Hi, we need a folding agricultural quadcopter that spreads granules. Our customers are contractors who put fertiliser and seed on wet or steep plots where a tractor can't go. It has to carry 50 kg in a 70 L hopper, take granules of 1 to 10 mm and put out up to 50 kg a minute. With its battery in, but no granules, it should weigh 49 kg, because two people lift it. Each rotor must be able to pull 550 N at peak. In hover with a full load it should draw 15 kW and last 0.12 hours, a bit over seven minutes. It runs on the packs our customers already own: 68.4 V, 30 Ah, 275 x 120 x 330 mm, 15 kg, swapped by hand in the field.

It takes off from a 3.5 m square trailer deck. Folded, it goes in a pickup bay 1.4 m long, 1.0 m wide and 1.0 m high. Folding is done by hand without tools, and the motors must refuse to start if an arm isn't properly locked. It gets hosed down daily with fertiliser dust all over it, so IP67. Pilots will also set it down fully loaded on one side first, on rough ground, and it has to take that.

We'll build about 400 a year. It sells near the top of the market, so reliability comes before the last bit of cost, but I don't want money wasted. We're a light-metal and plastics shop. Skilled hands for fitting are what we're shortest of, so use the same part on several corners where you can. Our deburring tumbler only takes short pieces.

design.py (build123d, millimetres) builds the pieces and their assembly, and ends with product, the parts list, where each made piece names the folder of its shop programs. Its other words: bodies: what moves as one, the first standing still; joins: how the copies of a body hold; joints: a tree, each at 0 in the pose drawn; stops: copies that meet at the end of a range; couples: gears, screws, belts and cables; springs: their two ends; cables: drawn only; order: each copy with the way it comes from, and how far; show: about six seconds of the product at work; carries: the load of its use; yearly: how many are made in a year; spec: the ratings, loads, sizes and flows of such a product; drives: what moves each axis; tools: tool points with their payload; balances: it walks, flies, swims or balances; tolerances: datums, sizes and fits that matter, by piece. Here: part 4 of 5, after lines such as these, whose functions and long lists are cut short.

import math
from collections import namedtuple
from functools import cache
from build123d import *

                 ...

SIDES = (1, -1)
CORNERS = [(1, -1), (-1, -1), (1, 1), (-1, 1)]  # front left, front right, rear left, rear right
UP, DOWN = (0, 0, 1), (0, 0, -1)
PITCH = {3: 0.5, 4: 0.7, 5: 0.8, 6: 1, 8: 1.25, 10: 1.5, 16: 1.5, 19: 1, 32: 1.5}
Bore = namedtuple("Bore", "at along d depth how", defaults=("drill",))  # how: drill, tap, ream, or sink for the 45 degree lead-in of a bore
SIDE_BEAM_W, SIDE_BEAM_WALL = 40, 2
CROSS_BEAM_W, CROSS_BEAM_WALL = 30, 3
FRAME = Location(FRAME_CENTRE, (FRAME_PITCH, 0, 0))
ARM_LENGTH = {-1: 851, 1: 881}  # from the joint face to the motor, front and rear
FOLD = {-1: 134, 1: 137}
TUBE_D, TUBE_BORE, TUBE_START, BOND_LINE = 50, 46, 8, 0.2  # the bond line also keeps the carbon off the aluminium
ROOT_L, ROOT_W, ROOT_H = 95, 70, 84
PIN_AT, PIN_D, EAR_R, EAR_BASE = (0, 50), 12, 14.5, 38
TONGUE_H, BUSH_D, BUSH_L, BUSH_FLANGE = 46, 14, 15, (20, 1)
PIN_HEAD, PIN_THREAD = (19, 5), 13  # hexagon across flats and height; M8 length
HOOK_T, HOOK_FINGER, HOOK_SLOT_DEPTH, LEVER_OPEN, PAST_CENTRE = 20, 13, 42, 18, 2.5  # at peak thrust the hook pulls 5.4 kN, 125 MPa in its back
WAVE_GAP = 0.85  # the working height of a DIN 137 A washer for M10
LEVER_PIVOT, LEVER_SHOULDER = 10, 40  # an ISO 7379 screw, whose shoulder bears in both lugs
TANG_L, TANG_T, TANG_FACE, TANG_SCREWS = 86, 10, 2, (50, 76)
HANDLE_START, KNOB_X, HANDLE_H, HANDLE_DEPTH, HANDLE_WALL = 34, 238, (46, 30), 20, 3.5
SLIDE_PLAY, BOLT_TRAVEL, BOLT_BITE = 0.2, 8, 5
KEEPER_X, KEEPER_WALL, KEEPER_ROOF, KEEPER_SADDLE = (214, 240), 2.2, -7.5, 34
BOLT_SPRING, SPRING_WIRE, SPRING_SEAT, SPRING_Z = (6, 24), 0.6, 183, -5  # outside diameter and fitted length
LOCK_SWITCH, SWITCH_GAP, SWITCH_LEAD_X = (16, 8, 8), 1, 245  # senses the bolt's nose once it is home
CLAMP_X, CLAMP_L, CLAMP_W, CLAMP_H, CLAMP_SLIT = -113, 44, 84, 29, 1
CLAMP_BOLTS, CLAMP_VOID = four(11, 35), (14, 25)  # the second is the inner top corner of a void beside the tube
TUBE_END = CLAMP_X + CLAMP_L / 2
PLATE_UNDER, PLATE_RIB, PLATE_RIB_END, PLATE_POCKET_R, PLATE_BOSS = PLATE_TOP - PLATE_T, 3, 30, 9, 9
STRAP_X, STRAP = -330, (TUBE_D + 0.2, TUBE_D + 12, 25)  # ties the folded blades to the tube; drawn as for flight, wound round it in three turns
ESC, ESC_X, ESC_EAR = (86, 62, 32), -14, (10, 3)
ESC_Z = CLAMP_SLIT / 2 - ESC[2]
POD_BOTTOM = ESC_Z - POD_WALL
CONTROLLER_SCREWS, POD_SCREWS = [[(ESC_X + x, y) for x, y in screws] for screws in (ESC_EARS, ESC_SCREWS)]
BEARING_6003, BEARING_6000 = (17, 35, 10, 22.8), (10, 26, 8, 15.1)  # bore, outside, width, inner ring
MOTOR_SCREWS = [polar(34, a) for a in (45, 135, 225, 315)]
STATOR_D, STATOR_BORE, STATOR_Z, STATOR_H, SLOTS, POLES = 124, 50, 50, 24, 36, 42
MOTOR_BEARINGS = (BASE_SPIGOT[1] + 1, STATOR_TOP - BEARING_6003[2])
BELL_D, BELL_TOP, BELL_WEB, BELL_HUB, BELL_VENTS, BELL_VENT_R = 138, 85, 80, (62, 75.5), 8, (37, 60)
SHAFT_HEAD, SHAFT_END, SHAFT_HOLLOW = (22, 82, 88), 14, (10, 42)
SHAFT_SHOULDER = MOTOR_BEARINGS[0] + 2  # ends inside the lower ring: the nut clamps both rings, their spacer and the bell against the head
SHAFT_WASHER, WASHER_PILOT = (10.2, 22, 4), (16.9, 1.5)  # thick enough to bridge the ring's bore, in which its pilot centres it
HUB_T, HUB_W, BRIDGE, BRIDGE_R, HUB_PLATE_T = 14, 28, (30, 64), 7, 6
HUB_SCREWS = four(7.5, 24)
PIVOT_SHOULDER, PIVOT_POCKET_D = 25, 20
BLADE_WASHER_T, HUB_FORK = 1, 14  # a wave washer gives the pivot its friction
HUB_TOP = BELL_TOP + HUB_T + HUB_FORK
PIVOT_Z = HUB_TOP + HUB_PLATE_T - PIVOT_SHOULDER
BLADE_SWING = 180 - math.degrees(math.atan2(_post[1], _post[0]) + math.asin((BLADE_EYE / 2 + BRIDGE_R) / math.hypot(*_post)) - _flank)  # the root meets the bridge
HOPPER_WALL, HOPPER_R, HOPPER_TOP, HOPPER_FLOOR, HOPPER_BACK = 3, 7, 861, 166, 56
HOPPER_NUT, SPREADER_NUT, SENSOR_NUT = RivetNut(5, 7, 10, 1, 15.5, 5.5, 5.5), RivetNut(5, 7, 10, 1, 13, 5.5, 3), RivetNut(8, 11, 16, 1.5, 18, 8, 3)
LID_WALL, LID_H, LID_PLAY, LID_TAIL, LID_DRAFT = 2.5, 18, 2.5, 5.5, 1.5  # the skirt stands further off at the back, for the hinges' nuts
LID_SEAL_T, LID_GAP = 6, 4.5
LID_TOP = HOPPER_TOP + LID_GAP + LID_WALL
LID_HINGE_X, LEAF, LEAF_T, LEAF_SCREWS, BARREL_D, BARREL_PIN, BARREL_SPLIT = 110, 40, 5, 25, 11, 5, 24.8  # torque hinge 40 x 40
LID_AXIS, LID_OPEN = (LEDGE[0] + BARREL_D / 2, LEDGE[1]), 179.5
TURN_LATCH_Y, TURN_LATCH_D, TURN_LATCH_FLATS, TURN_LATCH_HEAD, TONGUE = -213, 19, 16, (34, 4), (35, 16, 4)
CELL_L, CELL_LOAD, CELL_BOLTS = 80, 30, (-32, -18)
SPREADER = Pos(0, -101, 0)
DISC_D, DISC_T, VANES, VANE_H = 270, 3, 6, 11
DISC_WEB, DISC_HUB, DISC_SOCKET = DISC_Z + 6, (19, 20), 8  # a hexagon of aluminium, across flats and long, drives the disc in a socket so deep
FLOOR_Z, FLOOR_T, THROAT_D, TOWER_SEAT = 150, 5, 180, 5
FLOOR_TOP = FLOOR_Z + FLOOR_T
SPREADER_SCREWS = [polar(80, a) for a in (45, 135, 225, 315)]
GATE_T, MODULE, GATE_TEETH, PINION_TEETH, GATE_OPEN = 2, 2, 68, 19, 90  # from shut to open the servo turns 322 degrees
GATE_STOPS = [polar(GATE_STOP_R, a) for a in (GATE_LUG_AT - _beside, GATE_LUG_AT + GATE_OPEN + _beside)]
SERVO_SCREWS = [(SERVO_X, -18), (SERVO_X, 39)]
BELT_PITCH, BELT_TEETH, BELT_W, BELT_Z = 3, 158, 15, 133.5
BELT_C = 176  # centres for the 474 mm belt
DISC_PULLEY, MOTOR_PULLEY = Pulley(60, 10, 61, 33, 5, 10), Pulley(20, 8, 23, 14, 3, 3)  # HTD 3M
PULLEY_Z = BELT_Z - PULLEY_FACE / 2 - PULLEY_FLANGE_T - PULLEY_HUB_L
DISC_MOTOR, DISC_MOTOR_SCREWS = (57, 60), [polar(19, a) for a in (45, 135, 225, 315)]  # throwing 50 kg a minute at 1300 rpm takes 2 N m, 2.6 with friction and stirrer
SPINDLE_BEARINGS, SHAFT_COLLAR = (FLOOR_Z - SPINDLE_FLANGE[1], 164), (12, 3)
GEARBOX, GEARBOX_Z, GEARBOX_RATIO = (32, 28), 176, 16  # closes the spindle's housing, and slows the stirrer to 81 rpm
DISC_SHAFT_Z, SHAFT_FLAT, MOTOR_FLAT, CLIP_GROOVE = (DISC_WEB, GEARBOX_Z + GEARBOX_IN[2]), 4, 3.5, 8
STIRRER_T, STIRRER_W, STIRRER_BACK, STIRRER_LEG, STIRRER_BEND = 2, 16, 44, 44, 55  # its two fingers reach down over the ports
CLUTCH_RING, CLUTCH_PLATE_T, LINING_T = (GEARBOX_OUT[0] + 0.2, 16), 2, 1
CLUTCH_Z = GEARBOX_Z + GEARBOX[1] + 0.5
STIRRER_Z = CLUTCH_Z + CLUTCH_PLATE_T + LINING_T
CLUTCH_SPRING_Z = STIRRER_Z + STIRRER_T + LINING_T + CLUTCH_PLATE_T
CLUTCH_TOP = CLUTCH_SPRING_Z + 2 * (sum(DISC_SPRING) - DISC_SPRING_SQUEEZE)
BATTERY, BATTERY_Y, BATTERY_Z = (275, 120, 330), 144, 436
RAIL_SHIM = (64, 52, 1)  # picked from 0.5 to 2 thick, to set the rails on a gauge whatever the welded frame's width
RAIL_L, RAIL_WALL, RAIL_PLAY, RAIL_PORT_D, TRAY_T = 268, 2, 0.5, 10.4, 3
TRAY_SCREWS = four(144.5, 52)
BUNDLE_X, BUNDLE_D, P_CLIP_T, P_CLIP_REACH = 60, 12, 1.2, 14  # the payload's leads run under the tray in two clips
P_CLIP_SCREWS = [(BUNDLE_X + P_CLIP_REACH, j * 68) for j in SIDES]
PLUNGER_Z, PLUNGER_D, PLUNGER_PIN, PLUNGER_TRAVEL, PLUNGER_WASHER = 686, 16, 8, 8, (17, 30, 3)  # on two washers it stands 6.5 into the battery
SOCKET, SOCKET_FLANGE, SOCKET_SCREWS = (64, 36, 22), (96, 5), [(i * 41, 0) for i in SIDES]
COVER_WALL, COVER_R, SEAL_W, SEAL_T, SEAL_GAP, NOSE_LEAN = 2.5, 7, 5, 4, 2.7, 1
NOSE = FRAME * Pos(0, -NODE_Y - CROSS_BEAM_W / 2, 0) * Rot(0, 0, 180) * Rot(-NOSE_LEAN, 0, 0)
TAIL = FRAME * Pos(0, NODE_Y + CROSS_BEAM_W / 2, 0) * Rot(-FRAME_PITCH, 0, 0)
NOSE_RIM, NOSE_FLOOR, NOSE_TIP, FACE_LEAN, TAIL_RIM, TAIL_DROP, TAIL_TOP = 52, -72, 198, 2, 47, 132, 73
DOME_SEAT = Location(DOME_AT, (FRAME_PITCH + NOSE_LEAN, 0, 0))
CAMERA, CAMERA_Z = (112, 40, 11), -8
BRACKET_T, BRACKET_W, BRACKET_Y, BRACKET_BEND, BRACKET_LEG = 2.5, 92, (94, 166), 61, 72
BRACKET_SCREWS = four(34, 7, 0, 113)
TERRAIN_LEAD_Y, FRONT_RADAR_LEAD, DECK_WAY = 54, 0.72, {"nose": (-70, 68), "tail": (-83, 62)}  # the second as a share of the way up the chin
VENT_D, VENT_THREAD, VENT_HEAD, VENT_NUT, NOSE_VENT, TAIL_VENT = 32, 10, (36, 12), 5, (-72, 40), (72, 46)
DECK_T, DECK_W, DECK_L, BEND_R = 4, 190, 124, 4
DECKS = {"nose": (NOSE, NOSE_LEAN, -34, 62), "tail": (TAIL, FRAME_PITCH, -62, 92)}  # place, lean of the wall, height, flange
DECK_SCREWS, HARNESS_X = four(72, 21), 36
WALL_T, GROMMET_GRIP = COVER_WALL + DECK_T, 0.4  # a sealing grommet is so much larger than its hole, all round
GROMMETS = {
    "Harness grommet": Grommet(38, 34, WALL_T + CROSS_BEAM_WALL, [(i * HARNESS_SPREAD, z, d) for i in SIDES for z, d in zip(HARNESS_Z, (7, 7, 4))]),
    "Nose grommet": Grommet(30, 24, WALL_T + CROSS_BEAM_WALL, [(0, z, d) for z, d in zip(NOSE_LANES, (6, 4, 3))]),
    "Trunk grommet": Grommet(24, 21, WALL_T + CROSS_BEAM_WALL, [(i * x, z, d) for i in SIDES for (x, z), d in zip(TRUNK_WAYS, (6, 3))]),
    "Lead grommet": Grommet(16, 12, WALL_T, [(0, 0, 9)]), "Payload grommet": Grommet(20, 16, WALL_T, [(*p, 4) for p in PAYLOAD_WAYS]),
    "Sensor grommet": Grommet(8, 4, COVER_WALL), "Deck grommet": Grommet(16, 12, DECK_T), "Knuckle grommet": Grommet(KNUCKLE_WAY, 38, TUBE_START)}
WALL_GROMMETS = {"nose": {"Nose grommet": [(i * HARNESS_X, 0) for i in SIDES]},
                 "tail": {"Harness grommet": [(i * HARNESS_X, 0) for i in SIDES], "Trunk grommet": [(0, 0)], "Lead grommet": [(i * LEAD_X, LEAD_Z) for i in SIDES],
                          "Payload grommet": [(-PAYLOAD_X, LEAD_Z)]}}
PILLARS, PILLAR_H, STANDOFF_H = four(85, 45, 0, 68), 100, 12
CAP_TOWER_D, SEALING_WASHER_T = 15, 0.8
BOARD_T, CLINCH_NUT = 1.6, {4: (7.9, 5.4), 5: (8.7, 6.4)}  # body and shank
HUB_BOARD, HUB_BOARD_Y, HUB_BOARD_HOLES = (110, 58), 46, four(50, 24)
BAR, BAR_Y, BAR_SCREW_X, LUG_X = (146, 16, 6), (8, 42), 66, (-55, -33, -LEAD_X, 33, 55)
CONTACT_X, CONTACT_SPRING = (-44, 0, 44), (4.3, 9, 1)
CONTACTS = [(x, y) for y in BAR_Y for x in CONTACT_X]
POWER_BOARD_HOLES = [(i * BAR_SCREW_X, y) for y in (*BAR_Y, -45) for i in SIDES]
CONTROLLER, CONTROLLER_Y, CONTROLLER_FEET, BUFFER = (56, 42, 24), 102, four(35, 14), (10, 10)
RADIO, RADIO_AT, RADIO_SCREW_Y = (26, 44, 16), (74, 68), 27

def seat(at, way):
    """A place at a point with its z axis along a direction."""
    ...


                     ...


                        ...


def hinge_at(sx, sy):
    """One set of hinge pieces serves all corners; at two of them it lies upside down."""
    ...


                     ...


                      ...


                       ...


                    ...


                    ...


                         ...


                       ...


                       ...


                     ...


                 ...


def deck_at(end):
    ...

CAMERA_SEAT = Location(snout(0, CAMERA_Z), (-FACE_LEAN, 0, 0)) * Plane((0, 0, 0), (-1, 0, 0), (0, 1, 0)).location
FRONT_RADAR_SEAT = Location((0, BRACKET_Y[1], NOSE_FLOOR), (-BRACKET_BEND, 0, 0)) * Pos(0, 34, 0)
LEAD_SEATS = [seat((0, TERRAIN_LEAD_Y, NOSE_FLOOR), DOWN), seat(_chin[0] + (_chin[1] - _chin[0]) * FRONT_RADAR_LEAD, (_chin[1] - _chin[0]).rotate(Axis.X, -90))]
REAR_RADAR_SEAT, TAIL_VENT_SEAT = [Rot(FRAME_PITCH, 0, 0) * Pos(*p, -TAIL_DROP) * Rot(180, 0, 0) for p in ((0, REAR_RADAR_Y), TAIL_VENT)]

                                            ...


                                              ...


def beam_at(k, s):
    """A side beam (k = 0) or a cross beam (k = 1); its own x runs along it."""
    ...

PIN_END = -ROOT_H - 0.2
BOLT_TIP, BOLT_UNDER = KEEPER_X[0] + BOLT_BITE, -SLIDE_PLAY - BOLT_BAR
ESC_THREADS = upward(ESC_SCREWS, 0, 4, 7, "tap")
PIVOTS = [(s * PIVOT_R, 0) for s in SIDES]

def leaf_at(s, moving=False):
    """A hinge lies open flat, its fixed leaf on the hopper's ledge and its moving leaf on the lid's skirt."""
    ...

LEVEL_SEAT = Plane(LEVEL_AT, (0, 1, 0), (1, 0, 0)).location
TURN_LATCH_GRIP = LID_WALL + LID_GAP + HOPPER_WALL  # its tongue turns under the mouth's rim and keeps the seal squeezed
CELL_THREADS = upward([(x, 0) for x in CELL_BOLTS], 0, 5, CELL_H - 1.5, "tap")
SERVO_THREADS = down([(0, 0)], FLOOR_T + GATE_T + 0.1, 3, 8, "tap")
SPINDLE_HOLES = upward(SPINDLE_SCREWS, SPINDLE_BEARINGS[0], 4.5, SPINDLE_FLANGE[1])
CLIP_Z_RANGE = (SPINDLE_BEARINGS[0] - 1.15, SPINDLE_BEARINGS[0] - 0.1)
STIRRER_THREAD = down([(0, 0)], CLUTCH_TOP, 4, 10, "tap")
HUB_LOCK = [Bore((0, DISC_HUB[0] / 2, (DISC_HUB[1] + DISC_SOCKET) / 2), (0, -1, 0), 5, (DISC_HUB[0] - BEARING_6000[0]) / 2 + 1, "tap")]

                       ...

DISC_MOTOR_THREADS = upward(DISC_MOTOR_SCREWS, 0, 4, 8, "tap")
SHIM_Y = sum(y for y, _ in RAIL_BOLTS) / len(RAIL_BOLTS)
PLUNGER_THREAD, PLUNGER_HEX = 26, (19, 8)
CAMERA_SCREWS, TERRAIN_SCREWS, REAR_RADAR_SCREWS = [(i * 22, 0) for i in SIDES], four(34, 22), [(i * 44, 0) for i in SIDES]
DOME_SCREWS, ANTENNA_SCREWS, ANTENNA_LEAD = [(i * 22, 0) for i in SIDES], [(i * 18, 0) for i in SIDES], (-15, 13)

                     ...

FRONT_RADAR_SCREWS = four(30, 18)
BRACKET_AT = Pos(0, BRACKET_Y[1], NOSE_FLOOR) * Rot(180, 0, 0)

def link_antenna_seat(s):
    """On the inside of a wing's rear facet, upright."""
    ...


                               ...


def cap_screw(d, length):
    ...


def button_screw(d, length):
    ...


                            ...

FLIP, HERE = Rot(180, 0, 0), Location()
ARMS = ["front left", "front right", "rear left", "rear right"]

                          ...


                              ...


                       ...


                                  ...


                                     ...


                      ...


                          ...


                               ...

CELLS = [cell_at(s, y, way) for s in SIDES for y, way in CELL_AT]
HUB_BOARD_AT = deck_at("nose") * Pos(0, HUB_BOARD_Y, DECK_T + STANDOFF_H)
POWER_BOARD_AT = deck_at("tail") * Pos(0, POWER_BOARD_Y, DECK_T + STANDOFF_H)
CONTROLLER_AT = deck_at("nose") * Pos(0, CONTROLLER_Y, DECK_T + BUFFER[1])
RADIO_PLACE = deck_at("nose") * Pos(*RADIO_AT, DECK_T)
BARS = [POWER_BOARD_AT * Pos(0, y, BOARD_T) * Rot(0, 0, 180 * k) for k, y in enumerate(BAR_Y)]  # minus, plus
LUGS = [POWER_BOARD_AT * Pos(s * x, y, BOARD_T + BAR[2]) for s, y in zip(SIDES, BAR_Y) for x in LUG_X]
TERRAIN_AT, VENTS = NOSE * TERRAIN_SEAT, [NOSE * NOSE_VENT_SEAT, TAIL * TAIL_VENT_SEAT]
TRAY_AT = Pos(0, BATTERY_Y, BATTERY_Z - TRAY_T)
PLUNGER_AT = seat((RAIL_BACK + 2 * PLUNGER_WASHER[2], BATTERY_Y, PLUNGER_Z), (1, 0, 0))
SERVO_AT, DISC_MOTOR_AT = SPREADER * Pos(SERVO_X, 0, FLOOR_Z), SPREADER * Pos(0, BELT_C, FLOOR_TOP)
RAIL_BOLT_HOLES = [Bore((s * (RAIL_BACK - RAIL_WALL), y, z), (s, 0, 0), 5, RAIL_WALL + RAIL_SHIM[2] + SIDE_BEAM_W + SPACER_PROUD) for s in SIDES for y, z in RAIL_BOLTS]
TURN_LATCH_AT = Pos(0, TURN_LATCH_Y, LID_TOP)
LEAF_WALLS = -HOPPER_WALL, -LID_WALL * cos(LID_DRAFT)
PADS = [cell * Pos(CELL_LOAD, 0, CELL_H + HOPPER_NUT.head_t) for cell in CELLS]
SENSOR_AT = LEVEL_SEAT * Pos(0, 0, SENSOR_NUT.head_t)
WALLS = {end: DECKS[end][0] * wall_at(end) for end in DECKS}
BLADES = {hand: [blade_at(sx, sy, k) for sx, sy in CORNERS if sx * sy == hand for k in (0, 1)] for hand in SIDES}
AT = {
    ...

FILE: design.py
    "Hinge bush": each(fold_at, Pos(0, 0, TONGUE_H / 2), FLIP * Pos(0, 0, TONGUE_H / 2)), "Hinge pin": each(fold_at, Pos(0, 0, ROOT_H / 2)),
    "Pin washer": each(fold_at, FLIP * Pos(0, 0, ROOT_H / 2 + 0.2)), "Pin nut": each(fold_at, FLIP * Pos(0, 0, ROOT_H / 2 + 1.8)),
    "Latch hook": each(lever_at), "Latch spring washer": each(lever_at, *[turn * Pos(0, 0, HOOK_T / 2 + (WAVE_GAP - 0.5) / 2) for turn in (HERE, FLIP)]),
    "Latch pivot": each(pivot_at), "Pivot washer": each(pivot_at, FLIP), "Pivot nut": each(pivot_at, FLIP * Pos(0, 0, 1.6)),
    "Latch handle": each(handle_at), "Handle screw": each(handle_at, *at([(x, 0) for x in TANG_SCREWS], HANDLE_WALL)),
    "Latch knob": each(handle_at, Pos(KNOB_X, 0, HANDLE_WALL + SLIDE_PLAY)), "Knob screw": each(handle_at, Pos(KNOB_X, 0, BOLT_UNDER) * FLIP),
    "Safety bolt": each(handle_at), "Bolt spring": each(handle_at, seat((SPRING_SEAT, 0, SPRING_Z), (1, 0, 0))), "Keeper": each(handle_at),
    "Lock switch": each(handle_at, Pos(BOLT_TIP + SWITCH_GAP + LOCK_SWITCH[0] / 2, 0, KEEPER_ROOF - KEEPER_WALL) * FLIP),

    "Clamp half": each(pod_at, Pos(CLAMP_X, 0, 0) * FLIP), "Motor plate": each(pod_at),
    "Clamp screw": each(pod_at, *on(Pos(CLAMP_X, 0, 0), at(CLAMP_BOLTS, -CLAMP_H, FLIP))), "Keying screw": each(pod_at, Pos(CLAMP_X, 0, -CLAMP_H) * FLIP),
    "Pod shell": each(pod_at), "Pod screw": each(pod_at, *at(POD_SCREWS, POD_BOTTOM, FLIP)),
    "Blade strap": each(pod_at, Pos(STRAP_X, 0, 0) * Rot(0, 90, 0)),
    "Speed controller": each(pod_at, Pos(ESC_X, 0, ESC_Z)), "Controller screw": each(pod_at, *at(CONTROLLER_SCREWS, ESC_Z + ESC[2] - ESC_EAR[1], FLIP)),
    "Motor base": each(pod_at), "Motor screw": each(pod_at, *at(MOTOR_SCREWS, PLATE_UNDER, FLIP)), "Stator": each(pod_at),
    "Motor bearing outer": each(pod_at, *[Pos(0, 0, z) for z in MOTOR_BEARINGS]), "Motor bearing inner": each(pod_at, *[Pos(0, 0, z) for z in MOTOR_BEARINGS]),
    "Magnet ring": each(hub_at), "Motor bell": each(hub_at), "Motor shaft": each(hub_at),
    "Ring spacer": each(hub_at, Pos(0, 0, MOTOR_BEARINGS[0] + BEARING_6003[2])), "Shaft washer": each(hub_at, Pos(0, 0, MOTOR_BEARINGS[0])),
    "Shaft nut": each(hub_at, FLIP * Pos(0, 0, SHAFT_WASHER[2] - MOTOR_BEARINGS[0])),
    "Propeller hub": each(hub_at), "Hub plate": each(hub_at, Pos(0, 0, HUB_TOP)), "Hub screw": each(hub_at, *at(HUB_SCREWS, HUB_TOP + HUB_PLATE_T)),
    "CCW blade": BLADES[1], "CW blade": BLADES[-1], "CCW core": BLADES[1], "CW core": BLADES[-1],
    "Blade bush": [blade_at(*c, k) for c in CORNERS for k in (0, 1)], "Blade bolt": each(hub_at, *at(PIVOTS, PIVOT_Z)),
    "Blade nut washer": each(hub_at, *at(PIVOTS, PIVOT_Z, FLIP)), "Blade nut": each(hub_at, *at(PIVOTS, PIVOT_Z - 1.6, FLIP)),
    "Blade spring": each(hub_at, *at(PIVOTS, BELL_TOP + HUB_T + (WAVE_GAP - 0.5) / 2)),
    "Blade washer": each(hub_at, *at(PIVOTS, BELL_TOP + HUB_T + WAVE_GAP), *at(PIVOTS, HUB_TOP - BLADE_WASHER_T)),

    "Hopper": [HERE], "Hopper pad": PADS, "Hopper nut": [pad * FLIP for pad in PADS], "Hopper screw": [cell * Pos(CELL_LOAD, 0, 1.5) * FLIP for cell in CELLS],
    "Level sensor": [SENSOR_AT], "Sensor nut": [LEVEL_SEAT], "Lid": [HERE], "Lid seal": [Pos(0, 0, LID_TOP - LID_WALL - LID_SEAL_T)],
    "Fixed leaf": [leaf_at(s) for s in SIDES], "Leaf pin": [leaf_at(s) for s in SIDES], "Moving leaf": [leaf_at(s, True) for s in SIDES],
    "Leaf screw": leaves([LEAF_T + 0.18] * 2), "Leaf washer": leaves(LEAF_WALLS, FLIP), "Leaf nut": leaves([z - 0.8 for z in LEAF_WALLS], FLIP),
    "Lid latch": [TURN_LATCH_AT], "Lid latch nut": [TURN_LATCH_AT * Pos(0, 0, -LID_WALL - 3)], "Lid latch spindle": [TURN_LATCH_AT],
    "Lid latch tongue": [TURN_LATCH_AT * Pos(0, 0, -TURN_LATCH_GRIP - TONGUE[2])],

    "Spreader nut": on(SPREADER, at(SPREADER_SCREWS, HOPPER_FLOOR, FLIP)), "Throat": [SPREADER], "Spreader floor": [SPREADER * Pos(0, 0, FLOOR_Z)], "Guard ring": [SPREADER],
    "Spreader screw": on(SPREADER, at(SPREADER_SCREWS, FLOOR_Z - TOWER_SEAT, FLIP)), "Gate stop": on(SPREADER, at(GATE_STOPS, FLOOR_TOP)),
    "Gate": [SPREADER * Pos(0, 0, FLOOR_TOP)], "Pinion": [SERVO_AT * Pos(0, 0, FLOOR_T + 0.2)], "Pinion screw": [SERVO_AT * Pos(0, 0, FLOOR_T + GATE_T + 0.7)],
    "Pinion washer": [SERVO_AT * Pos(0, 0, FLOOR_T + GATE_T + 0.2)],
    "Gate servo": [SERVO_AT], "Servo output": [SERVO_AT], "Servo screw": on(SPREADER, at(SERVO_SCREWS, FLOOR_Z - 3, FLIP)),
    "Spindle housing": [SPREADER], "Spindle screw": mouths(SPREADER, SPINDLE_HOLES), **{name: [SPREADER] for name in ("Stirrer gearbox", "Gearbox input", "Gearbox output")},
    "Spindle bearing outer": [SPREADER * Pos(0, 0, z) for z in SPINDLE_BEARINGS], "Spindle bearing inner": [SPREADER * Pos(0, 0, z) for z in SPINDLE_BEARINGS],
    "Disc shaft": [SPREADER], "Shaft clip": [SPREADER * Pos(0, 0, CLIP_Z_RANGE[0])],
    "Stirrer": [SPREADER * Pos(0, 0, STIRRER_Z + STIRRER_T) * Rot(0, 0, 90) * FLIP * Pos(0, -STIRRER_BACK / 2, 0)],
    "Clutch plate": [SPREADER * Pos(0, 0, z) for z in (CLUTCH_Z, CLUTCH_SPRING_Z - CLUTCH_PLATE_T)],
    "Clutch lining": [SPREADER * Pos(0, 0, z) for z in (STIRRER_Z - LINING_T, STIRRER_Z + STIRRER_T)],
    "Clutch spring": on(SPREADER * Pos(0, 0, (CLUTCH_SPRING_Z + CLUTCH_TOP) / 2), (FLIP, HERE)),
    "Stirrer washer": [SPREADER * Pos(0, 0, CLUTCH_TOP)], "Stirrer screw": [SPREADER * Pos(0, 0, CLUTCH_TOP + 1)], "Disc pulley": [SPREADER * Pos(0, 0, PULLEY_Z)],
    "Disc pulley screw": pulley_screws(DISC_PULLEY, 0, SHAFT_FLAT), "Belt": [SPREADER * Pos(0, 0, BELT_Z)],
    "Motor pulley": [SPREADER * Pos(0, BELT_C, PULLEY_Z)], "Motor pulley screw": pulley_screws(MOTOR_PULLEY, BELT_C, MOTOR_FLAT),
    "Disc motor": [DISC_MOTOR_AT], "Disc motor rotor": [DISC_MOTOR_AT], "Disc motor screw": on(DISC_MOTOR_AT, at(DISC_MOTOR_SCREWS, -FLOOR_T, FLIP)),
    "Disc hub": [SPREADER * Pos(0, 0, DISC_WEB) * Rot(0, 0, -90)], "Disc hub screw": [SPREADER * seat((SHAFT_FLAT + 6, 0, DISC_WEB + HUB_LOCK[0].at[2]), (1, 0, 0))],
    "Spreading disc": [SPREADER], "Disc washer": [SPREADER * FLIP * Pos(0, 0, DISC_T - DISC_WEB)], "Disc screw": [SPREADER * FLIP * Pos(0, 0, DISC_T - DISC_WEB + 1.2)],

    "Left rail": [rail_at(1)], "Right rail": [rail_at(-1)], "Rail shim": [flank_at(s, SHIM_Y) * Pos(0, 0, -SIDE_BEAM_W - RAIL_SHIM[2]) for s in SIDES],
    "Rail bolt": mouths(FRAME, RAIL_BOLT_HOLES), "Rail nut": exits(FRAME, RAIL_BOLT_HOLES),
    "Battery tray": [TRAY_AT], "Tray screw": on(TRAY_AT, at(TRAY_SCREWS, 0, FLIP)), "Battery socket": [TRAY_AT],
    "Socket screw": on(TRAY_AT, at(SOCKET_SCREWS, TRAY_T)), "Socket nut": on(TRAY_AT, at(SOCKET_SCREWS, -SOCKET_FLANGE[1], FLIP)),
    "Cable clip": on(TRAY_AT, at([(BUNDLE_X, y) for _, y in P_CLIP_SCREWS], 0, FLIP)), "Cable clip screw": on(TRAY_AT, at(P_CLIP_SCREWS, -2 * P_CLIP_T, FLIP)),
    "Cable clip nut": on(TRAY_AT, at(P_CLIP_SCREWS, TRAY_T)),
    "Battery": [Pos(0, BATTERY_Y, BATTERY_Z)], "Plunger body": [PLUNGER_AT], "Plunger pin": [PLUNGER_AT],
    "Plunger washer": [PLUNGER_AT * Pos(0, 0, -k * PLUNGER_WASHER[2]) for k in (2, 1)], "Plunger nut": [PLUNGER_AT * FLIP * Pos(0, 0, 2 * PLUNGER_WASHER[2] + RAIL_WALL)],

    "Nose cover": [NOSE], "Nose cap": [NOSE], "Nose seal": [NOSE * Pos(0, 0, NOSE_RIM)], "Nose deck": [deck_at("nose")],
    "Tail cover": [TAIL], "Tail cap": [TAIL], "Tail seal": [TAIL * Pos(0, 0, TAIL_RIM)], "Tail deck": [deck_at("tail")],
    "Deck screw": [p for wall in WALLS.values() for p in on(wall, at(DECK_SCREWS, -CROSS_BEAM_WALL, FLIP))],
    "Deck nut": [p for wall in WALLS.values() for p in on(wall, at(DECK_SCREWS, WALL_T))],
    **{name: on(WALLS[end], at(points, WALL_T)) for end in DECKS for name, points in WALL_GROMMETS[end].items()},
    "Deck grommet": [deck_at(end) * Pos(*DECK_WAY[end], DECK_T) for end in DECKS], "Sensor grommet": on(NOSE, LEAD_SEATS),
    "Vent": VENTS, "Vent nut": [vent * Pos(0, 0, -COVER_WALL) * FLIP for vent in VENTS],
    "Link antenna": [NOSE * link_antenna_seat(s) for s in SIDES],
    "Pillar": [p for end in DECKS for p in on(deck_at(end), at(PILLARS, DECK_T))],
    **{name: [p for end in DECKS for p in on(deck_at(end), at(PILLARS, DECK_T + PILLAR_H + COVER_WALL + z))]
        for name, z in (("Sealing washer", 0), ("Cap screw", SEALING_WASHER_T))},
    "Camera": [NOSE * CAMERA_SEAT], "Lamp lens": on(NOSE * CAMERA_SEAT, at([(i * 36, 0) for i in SIDES], CAMERA[2] - 4)),
    "Radar bracket": [NOSE * BRACKET_AT], "Terrain radar": [TERRAIN_AT], "Front radar": [NOSE * FRONT_RADAR_SEAT], "All-round radar": [NOSE * DOME_SEAT],
    "Rear radar": [TAIL * REAR_RADAR_SEAT], "Antenna": [TAIL * antenna_seat(s) for s in SIDES],
    "Terrain screw": on(TERRAIN_AT, at(TERRAIN_SCREWS, -BRACKET_T, FLIP)), "Bracket screw": on(NOSE, at(BRACKET_SCREWS, NOSE_FLOOR + COVER_WALL)),
    "Bracket nut": on(NOSE, at(BRACKET_SCREWS, NOSE_FLOOR - BRACKET_T, FLIP)),
    "Sensor screw": [p for place, screws in [(NOSE * CAMERA_SEAT, CAMERA_SCREWS), (NOSE * FRONT_RADAR_SEAT, FRONT_RADAR_SCREWS), (NOSE * DOME_SEAT, DOME_SCREWS),
        (TAIL * REAR_RADAR_SEAT, REAR_RADAR_SCREWS),
                                             *[(TAIL * antenna_seat(s), ANTENNA_SCREWS) for s in SIDES]] for p in on(place, at(screws, -COVER_WALL, FLIP))],
    "Hub board": [HUB_BOARD_AT], "Hub standoff": on(HUB_BOARD_AT, at(HUB_BOARD_HOLES, -STANDOFF_H)), "Board screw": on(HUB_BOARD_AT, at(HUB_BOARD_HOLES, BOARD_T)),
    "Radio screw": on(RADIO_PLACE, at([(0, j * RADIO_SCREW_Y) for j in SIDES], 2)),
    "Flight controller": [CONTROLLER_AT], "Controller buffer": on(CONTROLLER_AT, at(CONTROLLER_FEET, -BUFFER[1])),
    "Buffer nut": on(CONTROLLER_AT, at(CONTROLLER_FEET, 2)), "Radio": [RADIO_PLACE],
    "Power board": [POWER_BOARD_AT], "Power standoff": on(POWER_BOARD_AT, at(POWER_BOARD_HOLES, -STANDOFF_H)), "Bus bar": BARS,
    "Contact spring": on(POWER_BOARD_AT, at(CONTACTS, 0, FLIP)), "Contact screw": on(POWER_BOARD_AT, at(CONTACTS, -CONTACT_SPRING[2], FLIP)),
    **{name: on(POWER_BOARD_AT, at(POWER_BOARD_HOLES[:4], BOARD_T + BAR[2] + z)) for name, z in (("Bar spring", 0), ("Bar screw", 0.5))},
    "Power board screw": on(POWER_BOARD_AT, at(POWER_BOARD_HOLES[4:], BOARD_T)),
    "Cable lug": LUGS, "Lug spring": [lug * Pos(0, 0, 2) for lug in LUGS], "Lug screw": [lug * Pos(0, 0, 2.5) for lug in LUGS],
}


def copies(name, piece): return [place * piece for place in AT[name]]
def every(*names): return [f"{name}-{k + 1}" for name in names for k in range(len(AT[name]))]
def some(name, first, count=1): return [f"{name}-{first + k}" for k in range(count)]
def share(i, *names, of=4): return [c for name in names for c in some(name, i * len(AT[name]) // of + 1, len(AT[name]) // of)]
def one(name, i=0): return f"{name}-{i + 1}"
def tube_name(i): return f"{ARMS[i].capitalize()} tube-1"
def blade_name(i, k, shot="blade"): return one(f"CCW {shot}" if CORNERS[i][0] * CORNERS[i][1] > 0 else f"CW {shot}", 2 * (i // 2) + k)
def xyz(v): return [round(c, 4) for c in v]


# ---------------------------------------------------------------- pieces

ALU, SHEET_ALU, STAINLESS, NYLON = "aluminium 6061-T6", "aluminium 5052-H32", "stainless steel 304", "PA6-GF30"
BLACK, ANODISED, BLACK_PLASTIC, PALE, GREY = "#242426 paint", "#202022 anodised aluminium", "#2a2a2c plastic", "#c4c5c6 plastic", "#b9babb plastic"


def thread(h, male=False): return {"male": male, "d": h.d, "pitch": PITCH[h.d], "from": xyz(h.at), "to": xyz(Vector(h.at) + Vector(h.along) * h.depth)}
def stud(d, z, length): return thread(Bore((0, 0, z), DOWN, d, length), True)
def made(material, finish): return {"material": material, "finish": finish}
def standard(name, finish="stainless steel"): return {"bought": name, "finish": finish}  # A4, against fertiliser and wash water


def unit(name, material, finish, grams, holes=(), studs=(), **more):
    threads = [thread(h) for h in holes] + list(studs)
    return {"bought": name, "material": material, "finish": finish, "grams": grams, **({"threads": threads} if threads else {}), **more}


MOTOR_KIT = "frameless brushless outrunner motor kit 124 x 24, 36N42P, 60 KV, 18S, 15 N m rated, 34 N m peak"
DISC_DRIVE = "sealed brushless motor with built-in CAN driver, 57 x 60, 48 to 84 V, 400 W, 3900 rpm, 1.0 N m rated, 1.9 N m peak"
GEARS = f"sealed stainless planetary gearbox {GEARBOX[0]} x {GEARBOX[1]}, {GEARBOX_RATIO}:1, 3 N m, with a lip seal on its shaft"
SERVO = "waterproof CAN servo with 360 degree magnetic encoder, 24 V 0.65 A, 1.4 N m, 55 rpm"
LID_HINGE = "torque hinge 40 x 40, left, 1.2 N m, for M4"
LID_LATCH = "quarter-turn latch with folding bail and detents, M19 x 1, grip 10, tongue 35"
PLUNGER = "index plunger M16x1.5, pin 8, travel 8, with rest position"
FPV = "flight camera with Ethernet video, 12 V, and two 24 V 2 W LED lamps, IP67"
PIECES = {
    **{n: made(ALU, BLACK) for n in ("Left beam", "Right beam", "Front beam", "Rear beam", "Hinge root", "Front gusset", "Rear gusset",
        *[f"{a.capitalize()} socket" for a in ARMS])},
    **{n: made(ALU, ANODISED) for n in ("Short spacer", "Long spacer", "Knuckle", "Sleeve", "Clamp half", "Motor plate", "Motor base", "Motor bell",
        "Propeller hub", "Hub plate", "Safety bolt", "Keeper", "Ring spacer", "Disc hub")},
    **{n: made(ALU, "#8a8b8e anodised aluminium") for n in ("Latch knob", "Spindle housing")},
    **{n: made("aluminium 6063-T6", "#55565a anodised aluminium") for n in ("Left rail", "Right rail")},
    **{n: made(SHEET_ALU, ANODISED) for n in ("Spreader floor", "Rail shim", "Hopper pad", "Nose deck", "Tail deck", "Radar bracket")},
    **{n: made(NYLON, BLACK_PLASTIC) for n in ("Arm clip", "Latch handle", "CCW blade", "CW blade", "CCW core", "CW core", "Throat")},
    **{n: made(NYLON, "#3c3c3e plastic") for n in ("Guard ring", "Spreading disc")},
    **{n: made("ASA", PALE) for n in ("Nose cover", "Nose cap", "Tail cover", "Tail cap")},
    **{n: made(STAINLESS, "stainless steel") for n in ("Gate", "Pinion", "Stirrer", "Clutch plate", "Bolt spring")},
    **{n: made("stainless steel 303", "stainless steel") for n in ("Disc shaft", "Shaft washer")}, "Pod shell": made("aluminium A380", BLACK),
    **{n: made("stainless steel 420", "stainless steel") for n in ("Hinge pin", "Catch pin", "Motor shaft")},
    **{n: made("foam", "black foam") for n in ("Lid seal", "Nose seal", "Tail seal")},
    **{n: made("FR4", "green") for n in ("Hub board", "Power board")},
    "Skid": made(ALU, BLACK), **{n: made("rubber EPDM", "black rubber") for n in ("Clip liner", "Lead guard")},
    "Latch hook": made("aluminium 7075-T6", ANODISED),
    "Hopper": made("HDPE", GREY), "Lid": made("ASA", "#161618 plastic"), "Battery tray": made(SHEET_ALU, "#55565a anodised aluminium"), "Bus bar": made("copper", "tin"),

    **{f"{a.capitalize()} tube": unit(f"roll-wrapped carbon fibre tube 50 x 46, {ARM_LENGTH[c[1]] + TUBE_END - TUBE_START:.0f} long", "carbon fibre", "#38393b plastic",
        340 if c[1] < 0 else 355) for a, c in zip(ARMS, CORNERS)},
    "Stator": unit(MOTOR_KIT, "electrical steel and copper", "copper", 1050), "Magnet ring": unit(MOTOR_KIT, "steel and neodymium", "#303033 paint", 500),
    "Speed controller": unit("potted FOC speed controller on a cold plate, 18S, 120 A continuous, 240 A peak, 83 V, PWM and CAN, two switch inputs, sealed keyed plugs, IP67",
        "aluminium", ANODISED, 300, ESC_THREADS),
    "Battery": unit("smart lithium battery 18S 30 Ah, 68.4 V, with management board, thermistors and electronic switch", "lithium cells in a PC-ABS case",
        "#48484a plastic", 15000),
    "Battery socket": unit("floating blind-mate blade battery socket, 300 A continuous, 1000 A peak, 100 V, with CAN contacts", "PA6 and copper", BLACK_PLASTIC, 110),
    "Load cell": unit("bar load cell 80 kg, 80 x 16, IP67", "aluminium", "aluminium", 40, CELL_THREADS),
    "Weighing amplifier": unit("potted two-channel load cell amplifier, 24 V, CAN", "PA6", "#161618 plastic", 70),
    "Lashing ring": unit("lashing ring on a plate 50 x 46", "stainless steel", "blackened steel", 70),
    "Level sensor": unit("infrared level sensor with an M8 barrel, 24 V", "PC", BLACK_PLASTIC, 6, studs=[stud(8, -1, 19)]),
    "Fixed leaf": unit(LID_HINGE, "zinc die-cast", BLACK, 32.5), "Moving leaf": unit(LID_HINGE, "zinc die-cast", BLACK, 26.6),
    "Leaf pin": unit(LID_HINGE, "stainless steel 303", "stainless steel", 6),
    "Lid latch": unit(LID_LATCH, NYLON, BLACK_PLASTIC, 4, studs=[stud(TURN_LATCH_D, 0, TURN_LATCH_GRIP - 0.1)]),
    "Lid latch nut": unit(LID_LATCH, "stainless steel", "stainless steel", 3, upward([(0, 0)], 0, TURN_LATCH_D, 3)),
    "Lid latch spindle": unit(LID_LATCH, "stainless steel", "blackened steel", 21), "Lid latch tongue": unit(LID_LATCH, "stainless steel", "stainless steel", 15),
    "Gate servo": unit(SERVO, "aluminium", BLACK, 65), "Servo output": unit(SERVO, "steel", "stainless steel", 5, SERVO_THREADS),
    "Disc motor": unit(DISC_DRIVE, "aluminium", BLACK, 390, DISC_MOTOR_THREADS), "Disc motor rotor": unit(DISC_DRIVE, "steel", "stainless steel", 130),
    "Stirrer gearbox": unit(GEARS, "stainless steel", "stainless steel", 95), "Gearbox input": unit(GEARS, "stainless steel", "stainless steel", 12),
    "Gearbox output": unit(GEARS, "stainless steel", "stainless steel", 22, STIRRER_THREAD),
    **{n: unit(f"timing pulley HTD 3M, {p.teeth} teeth, {BELT_W} mm belt, bore {p.bore}", "aluminium 6061", "aluminium", grams, pulley_threads(p))
        for n, p, grams in (("Disc pulley", DISC_PULLEY, 137), ("Motor pulley", MOTOR_PULLEY, 13))},
    "Belt": unit(f"timing belt HTD 3M, {BELT_W} wide, endless, {BELT_TEETH * BELT_PITCH} long, {BELT_TEETH} teeth", "rubber", "black rubber", 18, flexible=True),
    "Plunger body": unit(PLUNGER, "stainless steel", "stainless steel", 40, studs=[stud(PLUNGER_D, -1, PLUNGER_THREAD - 1)]),
    "Plunger pin": unit(PLUNGER, "stainless steel pin with a pa6 knob", "black", 33),
    **{n: unit("inductive switch 8 x 8 x 16, flush, all metals, 2 mm, 5 to 30 V, IP67", "PBT", BLACK_PLASTIC, 3) for n in ("Lock switch", "Joint switch")},
    "Link antenna": unit("adhesive 2.4 GHz dipole antenna 40 x 10, with coaxial lead", "polyimide and copper", "#161618 plastic", 2),
    "Blade bush": unit("knurled bronze insert for moulding in, 16 x 10, reamed 10.05", "phosphor bronze", "bronze", 8),
    **{name: unit(f"blind rivet nut M{n.d}, flat head, sheet {sheet}, A4", "stainless steel", "stainless steel", grams,
                  down([(0, 0)], n.head_t - n.length + 2 + n.thread, n.d, n.thread), set=True)
       for name, n, sheet, grams in (("Hopper nut", HOPPER_NUT, "3-5.5", 2.2), ("Spreader nut", SPREADER_NUT, "0.5-3", 2), ("Sensor nut", SENSOR_NUT, "0.5-3", 6.7))},
    "Camera": unit(FPV, "aluminium", "#161618 paint", 85, unit_threads(CAMERA_SCREWS)), "Lamp lens": unit(FPV, "PC", "#e8e8e8 plastic", 2),
    "Front radar": unit("24 GHz obstacle radar, 12 V 3 W, CAN, IP67", "PC", "#333335 plastic", 160, unit_threads(FRONT_RADAR_SCREWS)),
    "Rear radar": unit("24 GHz rear obstacle radar, 12 V 3 W, CAN, IP67", "PC", BLACK_PLASTIC, 130, unit_threads(REAR_RADAR_SCREWS)),
    "Terrain radar": unit("24 GHz terrain radar, 12 V 2 W, CAN, IP67", "PC", BLACK_PLASTIC, 100, unit_threads(TERRAIN_SCREWS)),
    "All-round radar": unit("all-round scanning radar, 12 V 3.5 W, CAN, IP67", "PC", "#4a4a4c plastic", 190, unit_threads(DOME_SCREWS)),
    "Antenna": unit("helical RTK positioning antenna, IP67", "ASA", "#a2a3a4 plastic", 45, unit_threads(ANTENNA_SCREWS)),
    "Flight controller": unit("flight controller with inertial unit, barometer and RTK receiver, two CAN buses, two supply inputs, 12 V 4 W", "aluminium", BLACK, 90),
    "Radio": unit("2.4 GHz radio and video link, 5 km, two antenna sockets, Ethernet and serial, 12 V 3 W", "aluminium", BLACK, 35),

    "Controller buffer": unit("rubber buffer mount 10 x 10 M4, two studs 10 mm", "rubber", "black rubber", 4, studs=[stud(4, 0, 10), stud(4, BUFFER[1] + 10, 10)]),
    **{n: unit(f"rubber grommet for a {g.hole:g} mm hole, {g.panel:g} mm panel, " + (f"with a sealing membrane for {len(g.ways)} leads, IP67" if g.ways else f"bore {g.bore:g}"),
               "rubber EPDM", "black rubber", g.hole / 6 if g.ways else g.hole / 8, flexible=True) for n, g in GROMMETS.items()},
    "Vent": unit("screw-in vent M32x1.5 with ePTFE membrane and O-ring, 16 l/min at 12 mbar, IP67", "PA6", PALE, 13, studs=[stud(VENT_D, 0, VENT_THREAD)]),
    "Vent nut": unit("nylon lock nut M32x1.5", "PA6", PALE, 4, upward([(0, 0)], 0, VENT_D, VENT_NUT)),
    "Cable clip": unit("nylon P-clip 12 mm, 10 wide, M4, black", "pa6", "black plastic", 1, flexible=True),
    "Cable lug": unit("angled crimp cable lug M5", "copper", "tin", 8),
    "Pillar": unit("hexagon standoff M4 x 100, male-female, aluminium", "aluminium", "aluminium", 11, standoff_threads(4, PILLAR_H), [stud(4, 0, 6)]),
    "Hub standoff": unit("hexagon standoff M3 x 12, male-female, nylon", "PA6", "white plastic", 0.4, standoff_threads(3, STANDOFF_H), [stud(3, 0, 6)]),
    "Power standoff": unit("insulating hexagon standoff M4 x 12, male-female, glass nylon", "PA6-GF30 V0", "white plastic", 0.7, standoff_threads(4, STANDOFF_H),
        [stud(4, 0, 6)]),
    "Contact spring": unit("conical spring washer DIN 6796 M4, 4.3 x 9 x 1, A4", "stainless spring steel 301", "stainless steel", 0.4),  # drawn pressed flat
    "Hinge bush": unit("flanged composite bush 12 x 14 x 15, flange 20, bronze-backed", "bronze and PTFE", "bronze", 6),
    **{n: unit(f"shoulder screw 10 x {length}, M8, ISO 7379, hardened stainless", "stainless steel 17-4PH", "stainless steel", grams, studs=[stud(8, -2.8, 10.2)])
       for n, length, grams in (("Latch pivot", LEVER_SHOULDER, 39), ("Blade bolt", PIVOT_SHOULDER, 29.7))},
    "Blade washer": unit("ptfe washer 10.2 x 26 x 1", "PTFE", "white plastic", 1),
    "Blade strap": unit("rubber strap 25 x 2, 530 long, with button and holes", "rubber EPDM", "black rubber", 31, flexible=True),
    "Clutch lining": unit("friction washer 8.2 x 16 x 1, resin-bonded clutch lining", "phenolic laminate", "#5a4632 plastic", 0.3),
    "Clutch spring": unit("disc spring DIN 2093 B, 16 x 8.2 x 0.6, 410 N, stainless", "stainless spring steel 301", "stainless steel", 0.7, flexible=True),
    "Stirrer washer": unit("large washer M4, 4.3 x 12 x 1, A4", "stainless steel", "stainless steel", 0.8),
    "Disc washer": unit("large washer M5, 5.3 x 15 x 1.2, A4", "stainless steel", "stainless steel", 1.5),
    "Motor bearing outer": standard("BEARING 6003", "steel"), "Motor bearing inner": standard("BEARING 6003", "steel"),
    "Spindle bearing outer": standard("BEARING 6000", "steel"), "Spindle bearing inner": standard("BEARING 6000", "steel"),
    "Shaft clip": standard("DIN6799 8"), "Latch spring washer": standard("DIN137 M10"), "Blade spring": standard("DIN137 M10"), "Lug spring": standard("DIN137 M5"),
    "Bar spring": standard("DIN137 M4"),
    "Leaf screw": standard("ISO10642 M4x16"), "Leaf washer": standard("ISO7089 M4"), "Clip washer": standard("ISO7089 M5"),
    "Sealing washer": standard("NYLON M4", "white plastic"),
    **{n: standard("ISO7089 M8") for n in ("Pin washer", "Pivot washer", "Blade nut washer")}, "Plunger washer": standard("ISO7089 M16"), "Pinion washer": standard("ISO7089 M3"),
    **{n: standard("ISO7040 M8") for n in ("Pin nut", "Pivot nut", "Blade nut")}, "Shaft nut": standard("ISO7040 M10"), "Plunger nut": standard("ISO4035 M16x1.5"),
    "Deck nut": standard("CLINCH M5"), "Bracket nut": standard("CLINCH M4"), "Knob screw": standard("ISO10642 M4x12"),
    **{n: standard("ISO7040 M5") for n in ("Skid nut", "Clip nut", "Cross nut", "Rail nut", "Lashing nut")},
    **{n: standard("ISO10511 M4") for n in ("Leaf nut", "Buffer nut", "Socket nut", "Cable clip nut")},
    "Amplifier screw": standard("TAPPING 4.2x9.5"), "Disc hub screw": standard("ISO4026 M5x6"), "Catch screw": standard("ISO4026 M5x5"),
    "Disc pulley screw": standard("ISO4026 M5x10"), "Motor pulley screw": standard("ISO4026 M3x3"),
}
# Every screw in a metal thread that has no lock nut goes in with threadlocker
CAP_SCREWS = {"Cross bolt": (5, 70), "Skid bolt": (5, 50), "Cell bolt": (5, 70), "Clamp screw": (6, 45), "Keying screw": (5, 65), "Controller screw": (4, 12),
    "Motor screw": (6, 14), "Hub screw": (5, 40),
              "Spreader screw": (5, 35), "Hopper screw": (5, 30), "Gate stop": (3, 5), "Tray screw": (5, 16), "Deck screw": (5, 12), "Cap screw": (4, 8), "Servo screw": (3, 6)}
BUTTON_SCREWS = {"Clip bolt": (5, 60), "Rail bolt": (5, 55), "Lashing bolt": (5, 50), "Cable clip screw": (4, 12), "Stirrer screw": (4, 8), "Socket screw": (4, 16),
    "Handle screw": (4, 12), "Bracket screw": (4, 8), "Pod screw": (4, 8), "Pinion screw": (3, 6), "Disc screw": (5, 16),
    "Spindle screw": (4, 8),
                 "Disc motor screw": (4, 10), "Terrain screw": (4, 8), "Sensor screw": (4, 8), "Board screw": (3, 8), "Radio screw": (3, 6), "Bar screw": (4, 16),
                 "Power board screw": (4, 10), "Contact screw": (4, 8), "Lug screw": (5, 8)}
PIECES |= {n: standard("ISO4762 M%dx%d" % size) for n, size in CAP_SCREWS.items()} | {n: standard("ISO7380 M%dx%d" % size) for n, size in BUTTON_SCREWS.items()}
for _name, _piece in PIECES.items():
    if "bought" not in _piece:
        _piece["folder"] = _name.lower().replace(" ", "_")
PIECES["Hinge pin"]["threads"] = [stud(8, PIN_END - 2.5, PIN_THREAD - 2.5)]
PIECES["Motor shaft"]["threads"] = [stud(10, SHAFT_SHOULDER - 3, SHAFT_SHOULDER - 3 - SHAFT_END)]


def screws(name): return copies(name, cap_screw(*CAP_SCREWS[name]) if name in CAP_SCREWS else button_screw(*BUTTON_SCREWS[name]))


# ---------------------------------------------------------------- what moves, and what holds

BODIES, JOINTS, STOPS, SPRINGS, DRIVES = {"frame": ["Left beam-1"]}, [], [], [], []
JOINS = ([[one("Hinge root", i), beam, "weld"] for i, (sx, sy) in enumerate(CORNERS)
    for beam in (one("Left beam" if sx > 0 else "Right beam"), one("Front beam" if sy < 0 else "Rear beam"))]  # TIG fillet welds
         + [[one("Clip liner", k), one("Arm clip", k // 2), "glue"] for k in range(4)]
         + [[one("Spindle bearing outer", k), "Spindle housing-1", "glue"] for k in (0, 1)] + [[one("Spindle bearing inner", k), "Disc shaft-1", "glue"] for k in (0, 1)]
         + [[one(n, k), one("Hinge root", k), "glue"] for n in ("Lead guard", "Joint switch") for k in range(4)] + [[c, "Nose cover-1", "glue"] for c in every("Link antenna")]
         + [[c, "Hopper-1", "stake"] for c in every("Hopper nut", "Spreader nut", "Sensor nut")] + [[c, "Radar bracket-1", "press"] for c in every("Bracket nut")]
         + [[c, f"{end.capitalize()} deck-1", "press"] for k, end in enumerate(DECKS) for c in share(k, "Deck nut", of=2)]
         + [["Stirrer gearbox-1", "Spindle housing-1", "glue"], ["Shaft clip-1", "Disc shaft-1", "snap"], ["Lid seal-1", "Lid-1", "glue"]]
         + [["Payload grommet-1", "Tail cover-1", "snap"]]
         + [[f"{end} seal-1", f"{end} cover-1", "glue"] for end in ("Nose", "Tail")])


def hinge(name, base, moves, place, **more):
    JOINTS.append({"name": name, "type": "hinge", "on": base, "moves": moves, "at": xyz(place.position), "axis": xyz(heading(place, *UP)), **more})


def stowed(i):
    """Both blades of an arm swung back along its tube."""
    inner = CORNERS[i][0] * CORNERS[i][1]
    return {f"{ARMS[i]} blade 1": 90 - 8 * inner, f"{ARMS[i]} blade 2": -90 - 8 * inner}


for i, (arm, corner) in enumerate(zip(ARMS, CORNERS)):
    socket, gusset_name = f"{arm.capitalize()} socket-1", one("Rear gusset" if corner[1] > 0 else "Front gusset", i % 2)
    liner = one("Clip liner", 2 * (i % 2) + (corner[1] < 0))
    BODIES[f"{arm} arm"] = [tube_name(i)] + share(i, "Knuckle", "Knuckle grommet", "Sleeve", "Cross bolt", "Cross nut", "Hinge bush", "Latch pivot", "Pivot washer", "Pivot nut",
            "Keeper", "Lock switch", "Blade strap", "Latch spring washer", "Clamp half", "Motor plate", "Clamp screw", "Keying screw",
                                                  "Pod shell", "Pod screw", "Speed controller", "Controller screw", "Motor base", "Motor screw", "Stator",
                                                  "Motor bearing outer")
    BODIES[f"{arm} lever"] = share(i, "Latch hook", "Latch handle", "Handle screw", "Bolt spring")
    BODIES[f"{arm} bolt"] = share(i, "Safety bolt", "Latch knob", "Knob screw")
    BODIES[f"{arm} propeller"] = share(i, "Magnet ring", "Motor bell", "Motor shaft", "Motor bearing inner", "Ring spacer", "Shaft washer", "Shaft nut",
            "Propeller hub", "Hub plate", "Hub screw", "Blade bolt", "Blade nut washer", "Blade nut", "Blade spring", "Blade washer")
    JOINS += ([[socket, one("Hinge root", i), "weld"], [gusset_name, socket, "weld"], [gusset_name, one("Rear beam" if corner[1] > 0 else "Front beam"), "weld"],
               [one("Sleeve", i), one("Knuckle", i), "glue"], [tube_name(i), one("Sleeve", i), "glue"], [one("Stator", i), one("Motor base", i), "glue"],
               [one("Magnet ring", i), one("Motor bell", i), "glue"], [one("Keeper", i), tube_name(i), "glue"], [one("Blade strap", i), tube_name(i), "glue"], [one("Lock switch", i), one("Keeper", i), "glue"],
               [one("Motor shaft", i), one("Motor bell", i), "press"]] + [[c, one("Knuckle", i), "press"] for c in share(i, "Hinge bush")]
              + [[c, one("Motor base", i), "glue"] for c in share(i, "Motor bearing outer")] + [[share(i, "Motor bearing inner")[1], one("Motor shaft", i), "press"]])
    # The hook holds an arm open; folded, it is held by the lips of its clip's liner
    hinge(f"{arm} fold", "frame", f"{arm} arm", hinge_at(*corner) * Pos(*PIN_AT), range=[0, FOLD[corner[1]]], after={f"{arm} catch": BOLT_TRAVEL, f"{arm} latch": LEVER_OPEN, **stowed(i)},
            holds_by=[one("Latch hook", i), one("Catch pin", i)])
    hinge(f"{arm} latch", f"{arm} arm", f"{arm} lever", lever_at(*corner) * FLIP, range=[0, LEVER_OPEN], after={f"{arm} catch": BOLT_TRAVEL},
            holds_by=[one("Safety bolt", i), one("Keeper", i)])
    ends = [xyz(spot(handle_at(*corner), SPRING_SEAT + x, 0, SPRING_Z)) for x in (0, BOLT_SPRING[1])]
    JOINTS.append({"name": f"{arm} catch", "type": "slide", "on": f"{arm} lever", "moves": f"{arm} bolt", "at": ends[1], "axis": xyz(heading(handle_at(*corner), -1, 0, 0)),
                   "range": [0, BOLT_TRAVEL]})
    SPRINGS.append({"copy": one("Bolt spring", i), "from": [f"{arm} lever", ends[0]], "to": [f"{arm} bolt", ends[1]]})
    STOPS += [{"joint": f"{arm} catch", "at": end, "between": [one("Latch knob", i), one("Latch handle", i)]} for end in (0, BOLT_TRAVEL)]
    hinge(f"{arm} rotor", f"{arm} arm", f"{arm} propeller", hub_at(*corner) * Pos(0, 0, STATOR_Z))
    for k in (0, 1):
        shots = BODIES[f"{arm} blade {k + 1}"] = [blade_name(i, k), blade_name(i, k, "core"), one("Blade bush", 2 * i + k)]
        JOINS += [[outer, inner, "overmould"] for outer, inner in zip(shots, shots[1:])] + [[shots[0], shots[2], "overmould"]]
        hinge(f"{arm} blade {k + 1}", f"{arm} propeller", f"{arm} blade {k + 1}", blade_at(*corner, k), range=[-round(BLADE_SWING, 1), round(BLADE_SWING, 1)],
                holds_by=[share(i, "Blade washer")[2 + k], blade_name(i, k)])
        STOPS += [{"joint": f"{arm} blade {k + 1}", "at": s * round(BLADE_SWING, 1), "between": [blade_name(i, k), one("Propeller hub", i)]} for s in SIDES]
    STOPS += [{"joint": f"{arm} fold", "at": 0, "between": [one("Knuckle", i), one("Hinge root", i)]},
            {"joint": f"{arm} fold", "at": FOLD[corner[1]], "between": [tube_name(i), liner]},
              {"joint": f"{arm} latch", "at": 0, "between": [one("Latch handle", i), one("Keeper", i)]},
              {"joint": f"{arm} latch", "at": LEVER_OPEN, "between": [one("Latch hook", i), one("Knuckle", i)]}]
    DRIVES.append({"joint": f"{arm} rotor", "by": [one("Stator", i), one("Magnet ring", i)], "rated": 15, "peak": 34, "speed": 3450 * 6, "brake": False})

BODIES |= {"disc": every("Disc shaft", "Spindle bearing inner", "Shaft clip", "Gearbox input", "Disc pulley", "Disc pulley screw", "Disc hub", "Disc hub screw",
                         "Spreading disc", "Disc washer", "Disc screw"),
           "stirrer": every("Gearbox output", "Clutch plate", "Clutch lining", "Stirrer", "Clutch spring", "Stirrer washer", "Stirrer screw"),
           "disc motor": every("Disc motor rotor", "Motor pulley", "Motor pulley screw"), "gate": every("Gate"),
           "gate pinion": every("Servo output", "Pinion", "Pinion washer", "Pinion screw"),
           "lid": every("Lid", "Lid seal", "Moving leaf", "Lid latch", "Lid latch nut") + share(1, "Leaf screw", "Leaf washer", "Leaf nut", of=2),
           "lid latch": every("Lid latch spindle", "Lid latch tongue"), "battery": every("Battery"), "plunger": every("Plunger pin")}
hinge("disc", "frame", "disc", SPREADER * Pos(0, 0, FLOOR_Z))
hinge("stirrer", "frame", "stirrer", SPREADER * Pos(0, 0, STIRRER_Z))
hinge("disc motor", "frame", "disc motor", DISC_MOTOR_AT)
hinge("gate", "frame", "gate", SPREADER * Pos(0, 0, FLOOR_TOP), range=[0, GATE_OPEN])
hinge("gate pinion", "frame", "gate pinion", SERVO_AT)
hinge("lid", "frame", "lid", seat((0, *LID_AXIS), (-1, 0, 0)), range=[0, LID_OPEN], after={"lid latch": 90}, holds_by=["Fixed leaf-1", "Moving leaf-1"])
hinge("lid latch", "lid", "lid latch", TURN_LATCH_AT, range=[0, 90], holds_by=["Lid latch-1", "Lid latch spindle-1"])
JOINTS += [{"name": "battery lock", "type": "slide", "on": "frame", "moves": "plunger", "at": xyz(PLUNGER_AT.position), "axis": [1, 0, 0], "range": [0, PLUNGER_TRAVEL],
    "holds_by": ["Plunger body-1", "Plunger pin-1"]},
           {"name": "battery", "type": "slide", "on": "frame", "moves": "battery", "at": [0, BATTERY_Y, BATTERY_Z], "axis": [0, 0, 1], "range": [0, RAIL_L],
               "comes_out": True, "holds_by": "hand", "after": {"battery lock": PLUNGER_TRAVEL}}]
# The lid stays where it is left; pushed right back, it lies on the two antennas
STOPS += [{"joint": "lid", "at": 0, "between": ["Lid seal-1", "Hopper-1"]}, {"joint": "lid", "at": LID_OPEN, "between": ["Lid-1", "Antenna-1"]},
    {"joint": "battery", "at": 0, "between": ["Battery-1", "Battery tray-1"]},
    *[{"joint": "gate", "at": end, "between": ["Gate-1", one("Gate stop", k)]} for k, end in enumerate((0, GATE_OPEN))]]
COUPLES = [{"follows": "disc motor", "drive": "disc", "between": ["Motor pulley-1", "Disc pulley-1"], "belt": "Belt-1"},
           {"follows": "stirrer", "drive": "disc", "ratio": 1 / GEARBOX_RATIO, "between": ["Gearbox output-1", "Gearbox input-1"], "unit": True},
           {"follows": "gate pinion", "drive": "gate", "ratio": -GATE_TEETH / PINION_TEETH, "between": ["Pinion-1", "Gate-1"]}]
DRIVES += [{"joint": "disc", "by": ["Disc motor-1", "Disc motor rotor-1"], "rated": 2.8, "peak": 5.4, "speed": 1300 * 6, "brake": False},
           {"joint": "gate", "by": ["Gate servo-1", "Servo output-1"], "rated": 3, "peak": 4.3, "speed": 90, "brake": False}]


# ---------------------------------------------------------------- order of assembly

def put(names, place=HERE, way=UP, travel=40): return {"put": [names] if isinstance(names, str) else names, "from": xyz(heading(place, *way)), "travel": travel}
def first(name): return {"put": [name]}
def group(name, *steps): return {"group": name, "steps": list(steps)}


def driven(names, travel=30, then=()):
    """Screws, nuts and washers come along their own axes; those that are parallel go in one step. Inside a hollow, they first take the way given by then."""
    steps = {}
    for copy in names:
        name, _, k = copy.rpartition("-")
        size = {**CAP_SCREWS, **BUTTON_SCREWS}.get(name)
        step = put([], AT[name][int(k) - 1], UP, size[1] + 4 if size else travel)
        steps.setdefault((name, *[round(c, 2) + 0 for c in step["from"]]), step)["put"].append(copy)
    return [{"put": s["put"], "path": [xyz(Vector(s["from"]) * s["travel"]), *then]} if then else s for s in steps.values()]


def side_of_frame(i):
    place = beam_at(0, CORNERS[i][0])
    return [first(one("Hinge root", i)), put(one("Right beam" if i else "Left beam"), place, (1, 0, 0)), put(one("Hinge root", i + 2), place, (1, 0, 0))]


def motor_steps(i):
    pod = pod_at(*CORNERS[i])
    (low, high), (low_in, high_in) = share(i, "Motor bearing outer"), share(i, "Motor bearing inner")
    return [group(f"bell {i + 1}", first(one("Motor bell", i)), put(one("Motor shaft", i), pod, UP, 80), put(one("Magnet ring", i), pod, DOWN, 70)),  # then balanced
            group(f"motor {i + 1}", first(one("Motor base", i)), put([low, low_in], pod, DOWN), put(one("Ring spacer", i), pod), put([high, high_in], pod), put(one("Stator", i), pod),
                put(f"@bell {i + 1}", pod, UP, 80),
                  *[put(one(n, i), pod, DOWN) for n in ("Shaft washer", "Shaft nut")])]


def arm_steps(i):
    pod, joint, lever = pod_at(*CORNERS[i]), hinge_at(*CORNERS[i]), handle_at(*CORNERS[i])
    bushes = share(i, "Hinge bush")
    return [*motor_steps(i),
            group(f"bolt {i + 1}", first(one("Safety bolt", i)), put(one("Bolt spring", i), lever, (-1, 0, 0))),
            group(f"keeper {i + 1}", first(one("Keeper", i)), put(one("Lock switch", i), lever, (1, 0, 0))),
            group(f"handle {i + 1}", first(one("Latch handle", i)), put(f"@bolt {i + 1}", lever, DOWN), put(one("Latch knob", i), lever), *driven(share(i, "Knob screw"))),
            group(f"arm {i + 1}", first(one("Knuckle", i)), *driven(bushes + share(i, "Knuckle grommet")), put(one("Sleeve", i), joint, (1, 0, 0), 60),
                put(tube_name(i), joint, (1, 0, 0), 120), *driven(share(i, "Cross bolt", "Cross nut")), put(f"@keeper {i + 1}", lever),
                  put(one("Motor plate", i), pod), put(one("Clamp half", i), pod, DOWN), *driven(share(i, "Keying screw", "Clamp screw")),
                  put(f"@motor {i + 1}", pod), *driven(share(i, "Motor screw")), put(one("Speed controller", i), pod, DOWN), *driven(share(i, "Controller screw")),
                  put(one("Pod shell", i), pod, DOWN, 80), *driven(share(i, "Pod screw")),  # the controller is plugged before the pod goes on
                  {"put": [one("Blade strap", i)], "in_place": "wound"}),
            put(f"@arm {i + 1}", joint, (1, 0, 0), 60), put(one("Hinge pin", i), fold_at(*CORNERS[i]), UP, 110), *driven(share(i, "Pin washer", "Pin nut")),
            {"put": [one("Latch hook", i)], "path": [xyz(heading(joint, *polar(60, 1 - LEVER_OPEN), 0)), xyz(heading(joint, 0, -60, 0))],
                "turn": {"at": xyz(lever_at(*CORNERS[i]).position), "axis": xyz(heading(joint, *DOWN)), "angle": LEVER_OPEN - 1}},
            put(share(i, "Latch spring washer"), joint, (0, -1, 0), 24), *driven(share(i, "Latch pivot", "Pivot washer", "Pivot nut"), 60),
            {"put": [f"@handle {i + 1}"], "path": [xyz(heading(lever, -BOLT_BITE - 0.3, 0, 0)), xyz(heading(lever, 0, 0, 40))]}, *driven(share(i, "Handle screw"))]


def propeller_steps(i):
    """A propeller is built from a matched pair of blades, balanced on a mandrel in its pilot bore, and only then screwed to its bell; it is replaced as a unit."""
    pod, washers = pod_at(*CORNERS[i]), share(i, "Blade washer")
    return [*[group(f"blade {i + 1}.{k + 1}", first(one("Blade bush", 2 * i + k)), put(blade_name(i, k, "core"), pod), put(blade_name(i, k), pod)) for k in (0, 1)],
            group(f"propeller {i + 1}", first(one("Propeller hub", i)), put(share(i, "Blade spring"), pod), put(washers[:2], pod),
                  *[put(f"@blade {i + 1}.{k + 1}", pod) for k in (0, 1)], put(washers[2:], pod), put(one("Hub plate", i), pod),
                  *driven(share(i, "Blade bolt", "Blade nut washer", "Blade nut"), 40)),
            put(f"@propeller {i + 1}", pod), *driven(share(i, "Hub screw"))]


def deck_steps(end, i):
    wall = WALLS[end]
    return [group(f"{end} deck", first(f"{end.capitalize()} deck-1"), *driven(share(i, "Deck nut", of=2) + [one("Deck grommet", i)])),
            put(f"@{end}", wall), put(f"@{end} deck", wall, (0, 1, 0.2), 150), *driven(share(i, "Deck screw", of=2), then=[xyz(heading(wall, 0, 0, -40))]),
            *driven(every(*WALL_GROMMETS[end]), 16, [xyz(heading(wall, 0, 180, 0))])]


def cap_steps(end, i):
    return [*driven(share(i, "Pillar", of=2)), put(f"{end.capitalize()} seal-1", DECKS[end][0]), put(f"@{end} cap", DECKS[end][0], UP, 60),
            *driven(share(i, "Sealing washer", "Cap screw", of=2), 60)]


ORDER = [
    *side_of_frame(0), put(["Front beam-1", "Rear beam-1"], HERE, (-1, 0, 0)), group("right side", *side_of_frame(1)), put("@right side", HERE, (-1, 0, 0)),
    *[put(f"{a.capitalize()} socket-1", socket_at(*c), DOWN) for a, c in zip(ARMS, CORNERS)],
    *[put(one(n, k), gusset_at(s, sy), (0.3, -1, 0), 60) for n, sy in (("Front gusset", -1), ("Rear gusset", 1)) for k, s in enumerate(SIDES)],
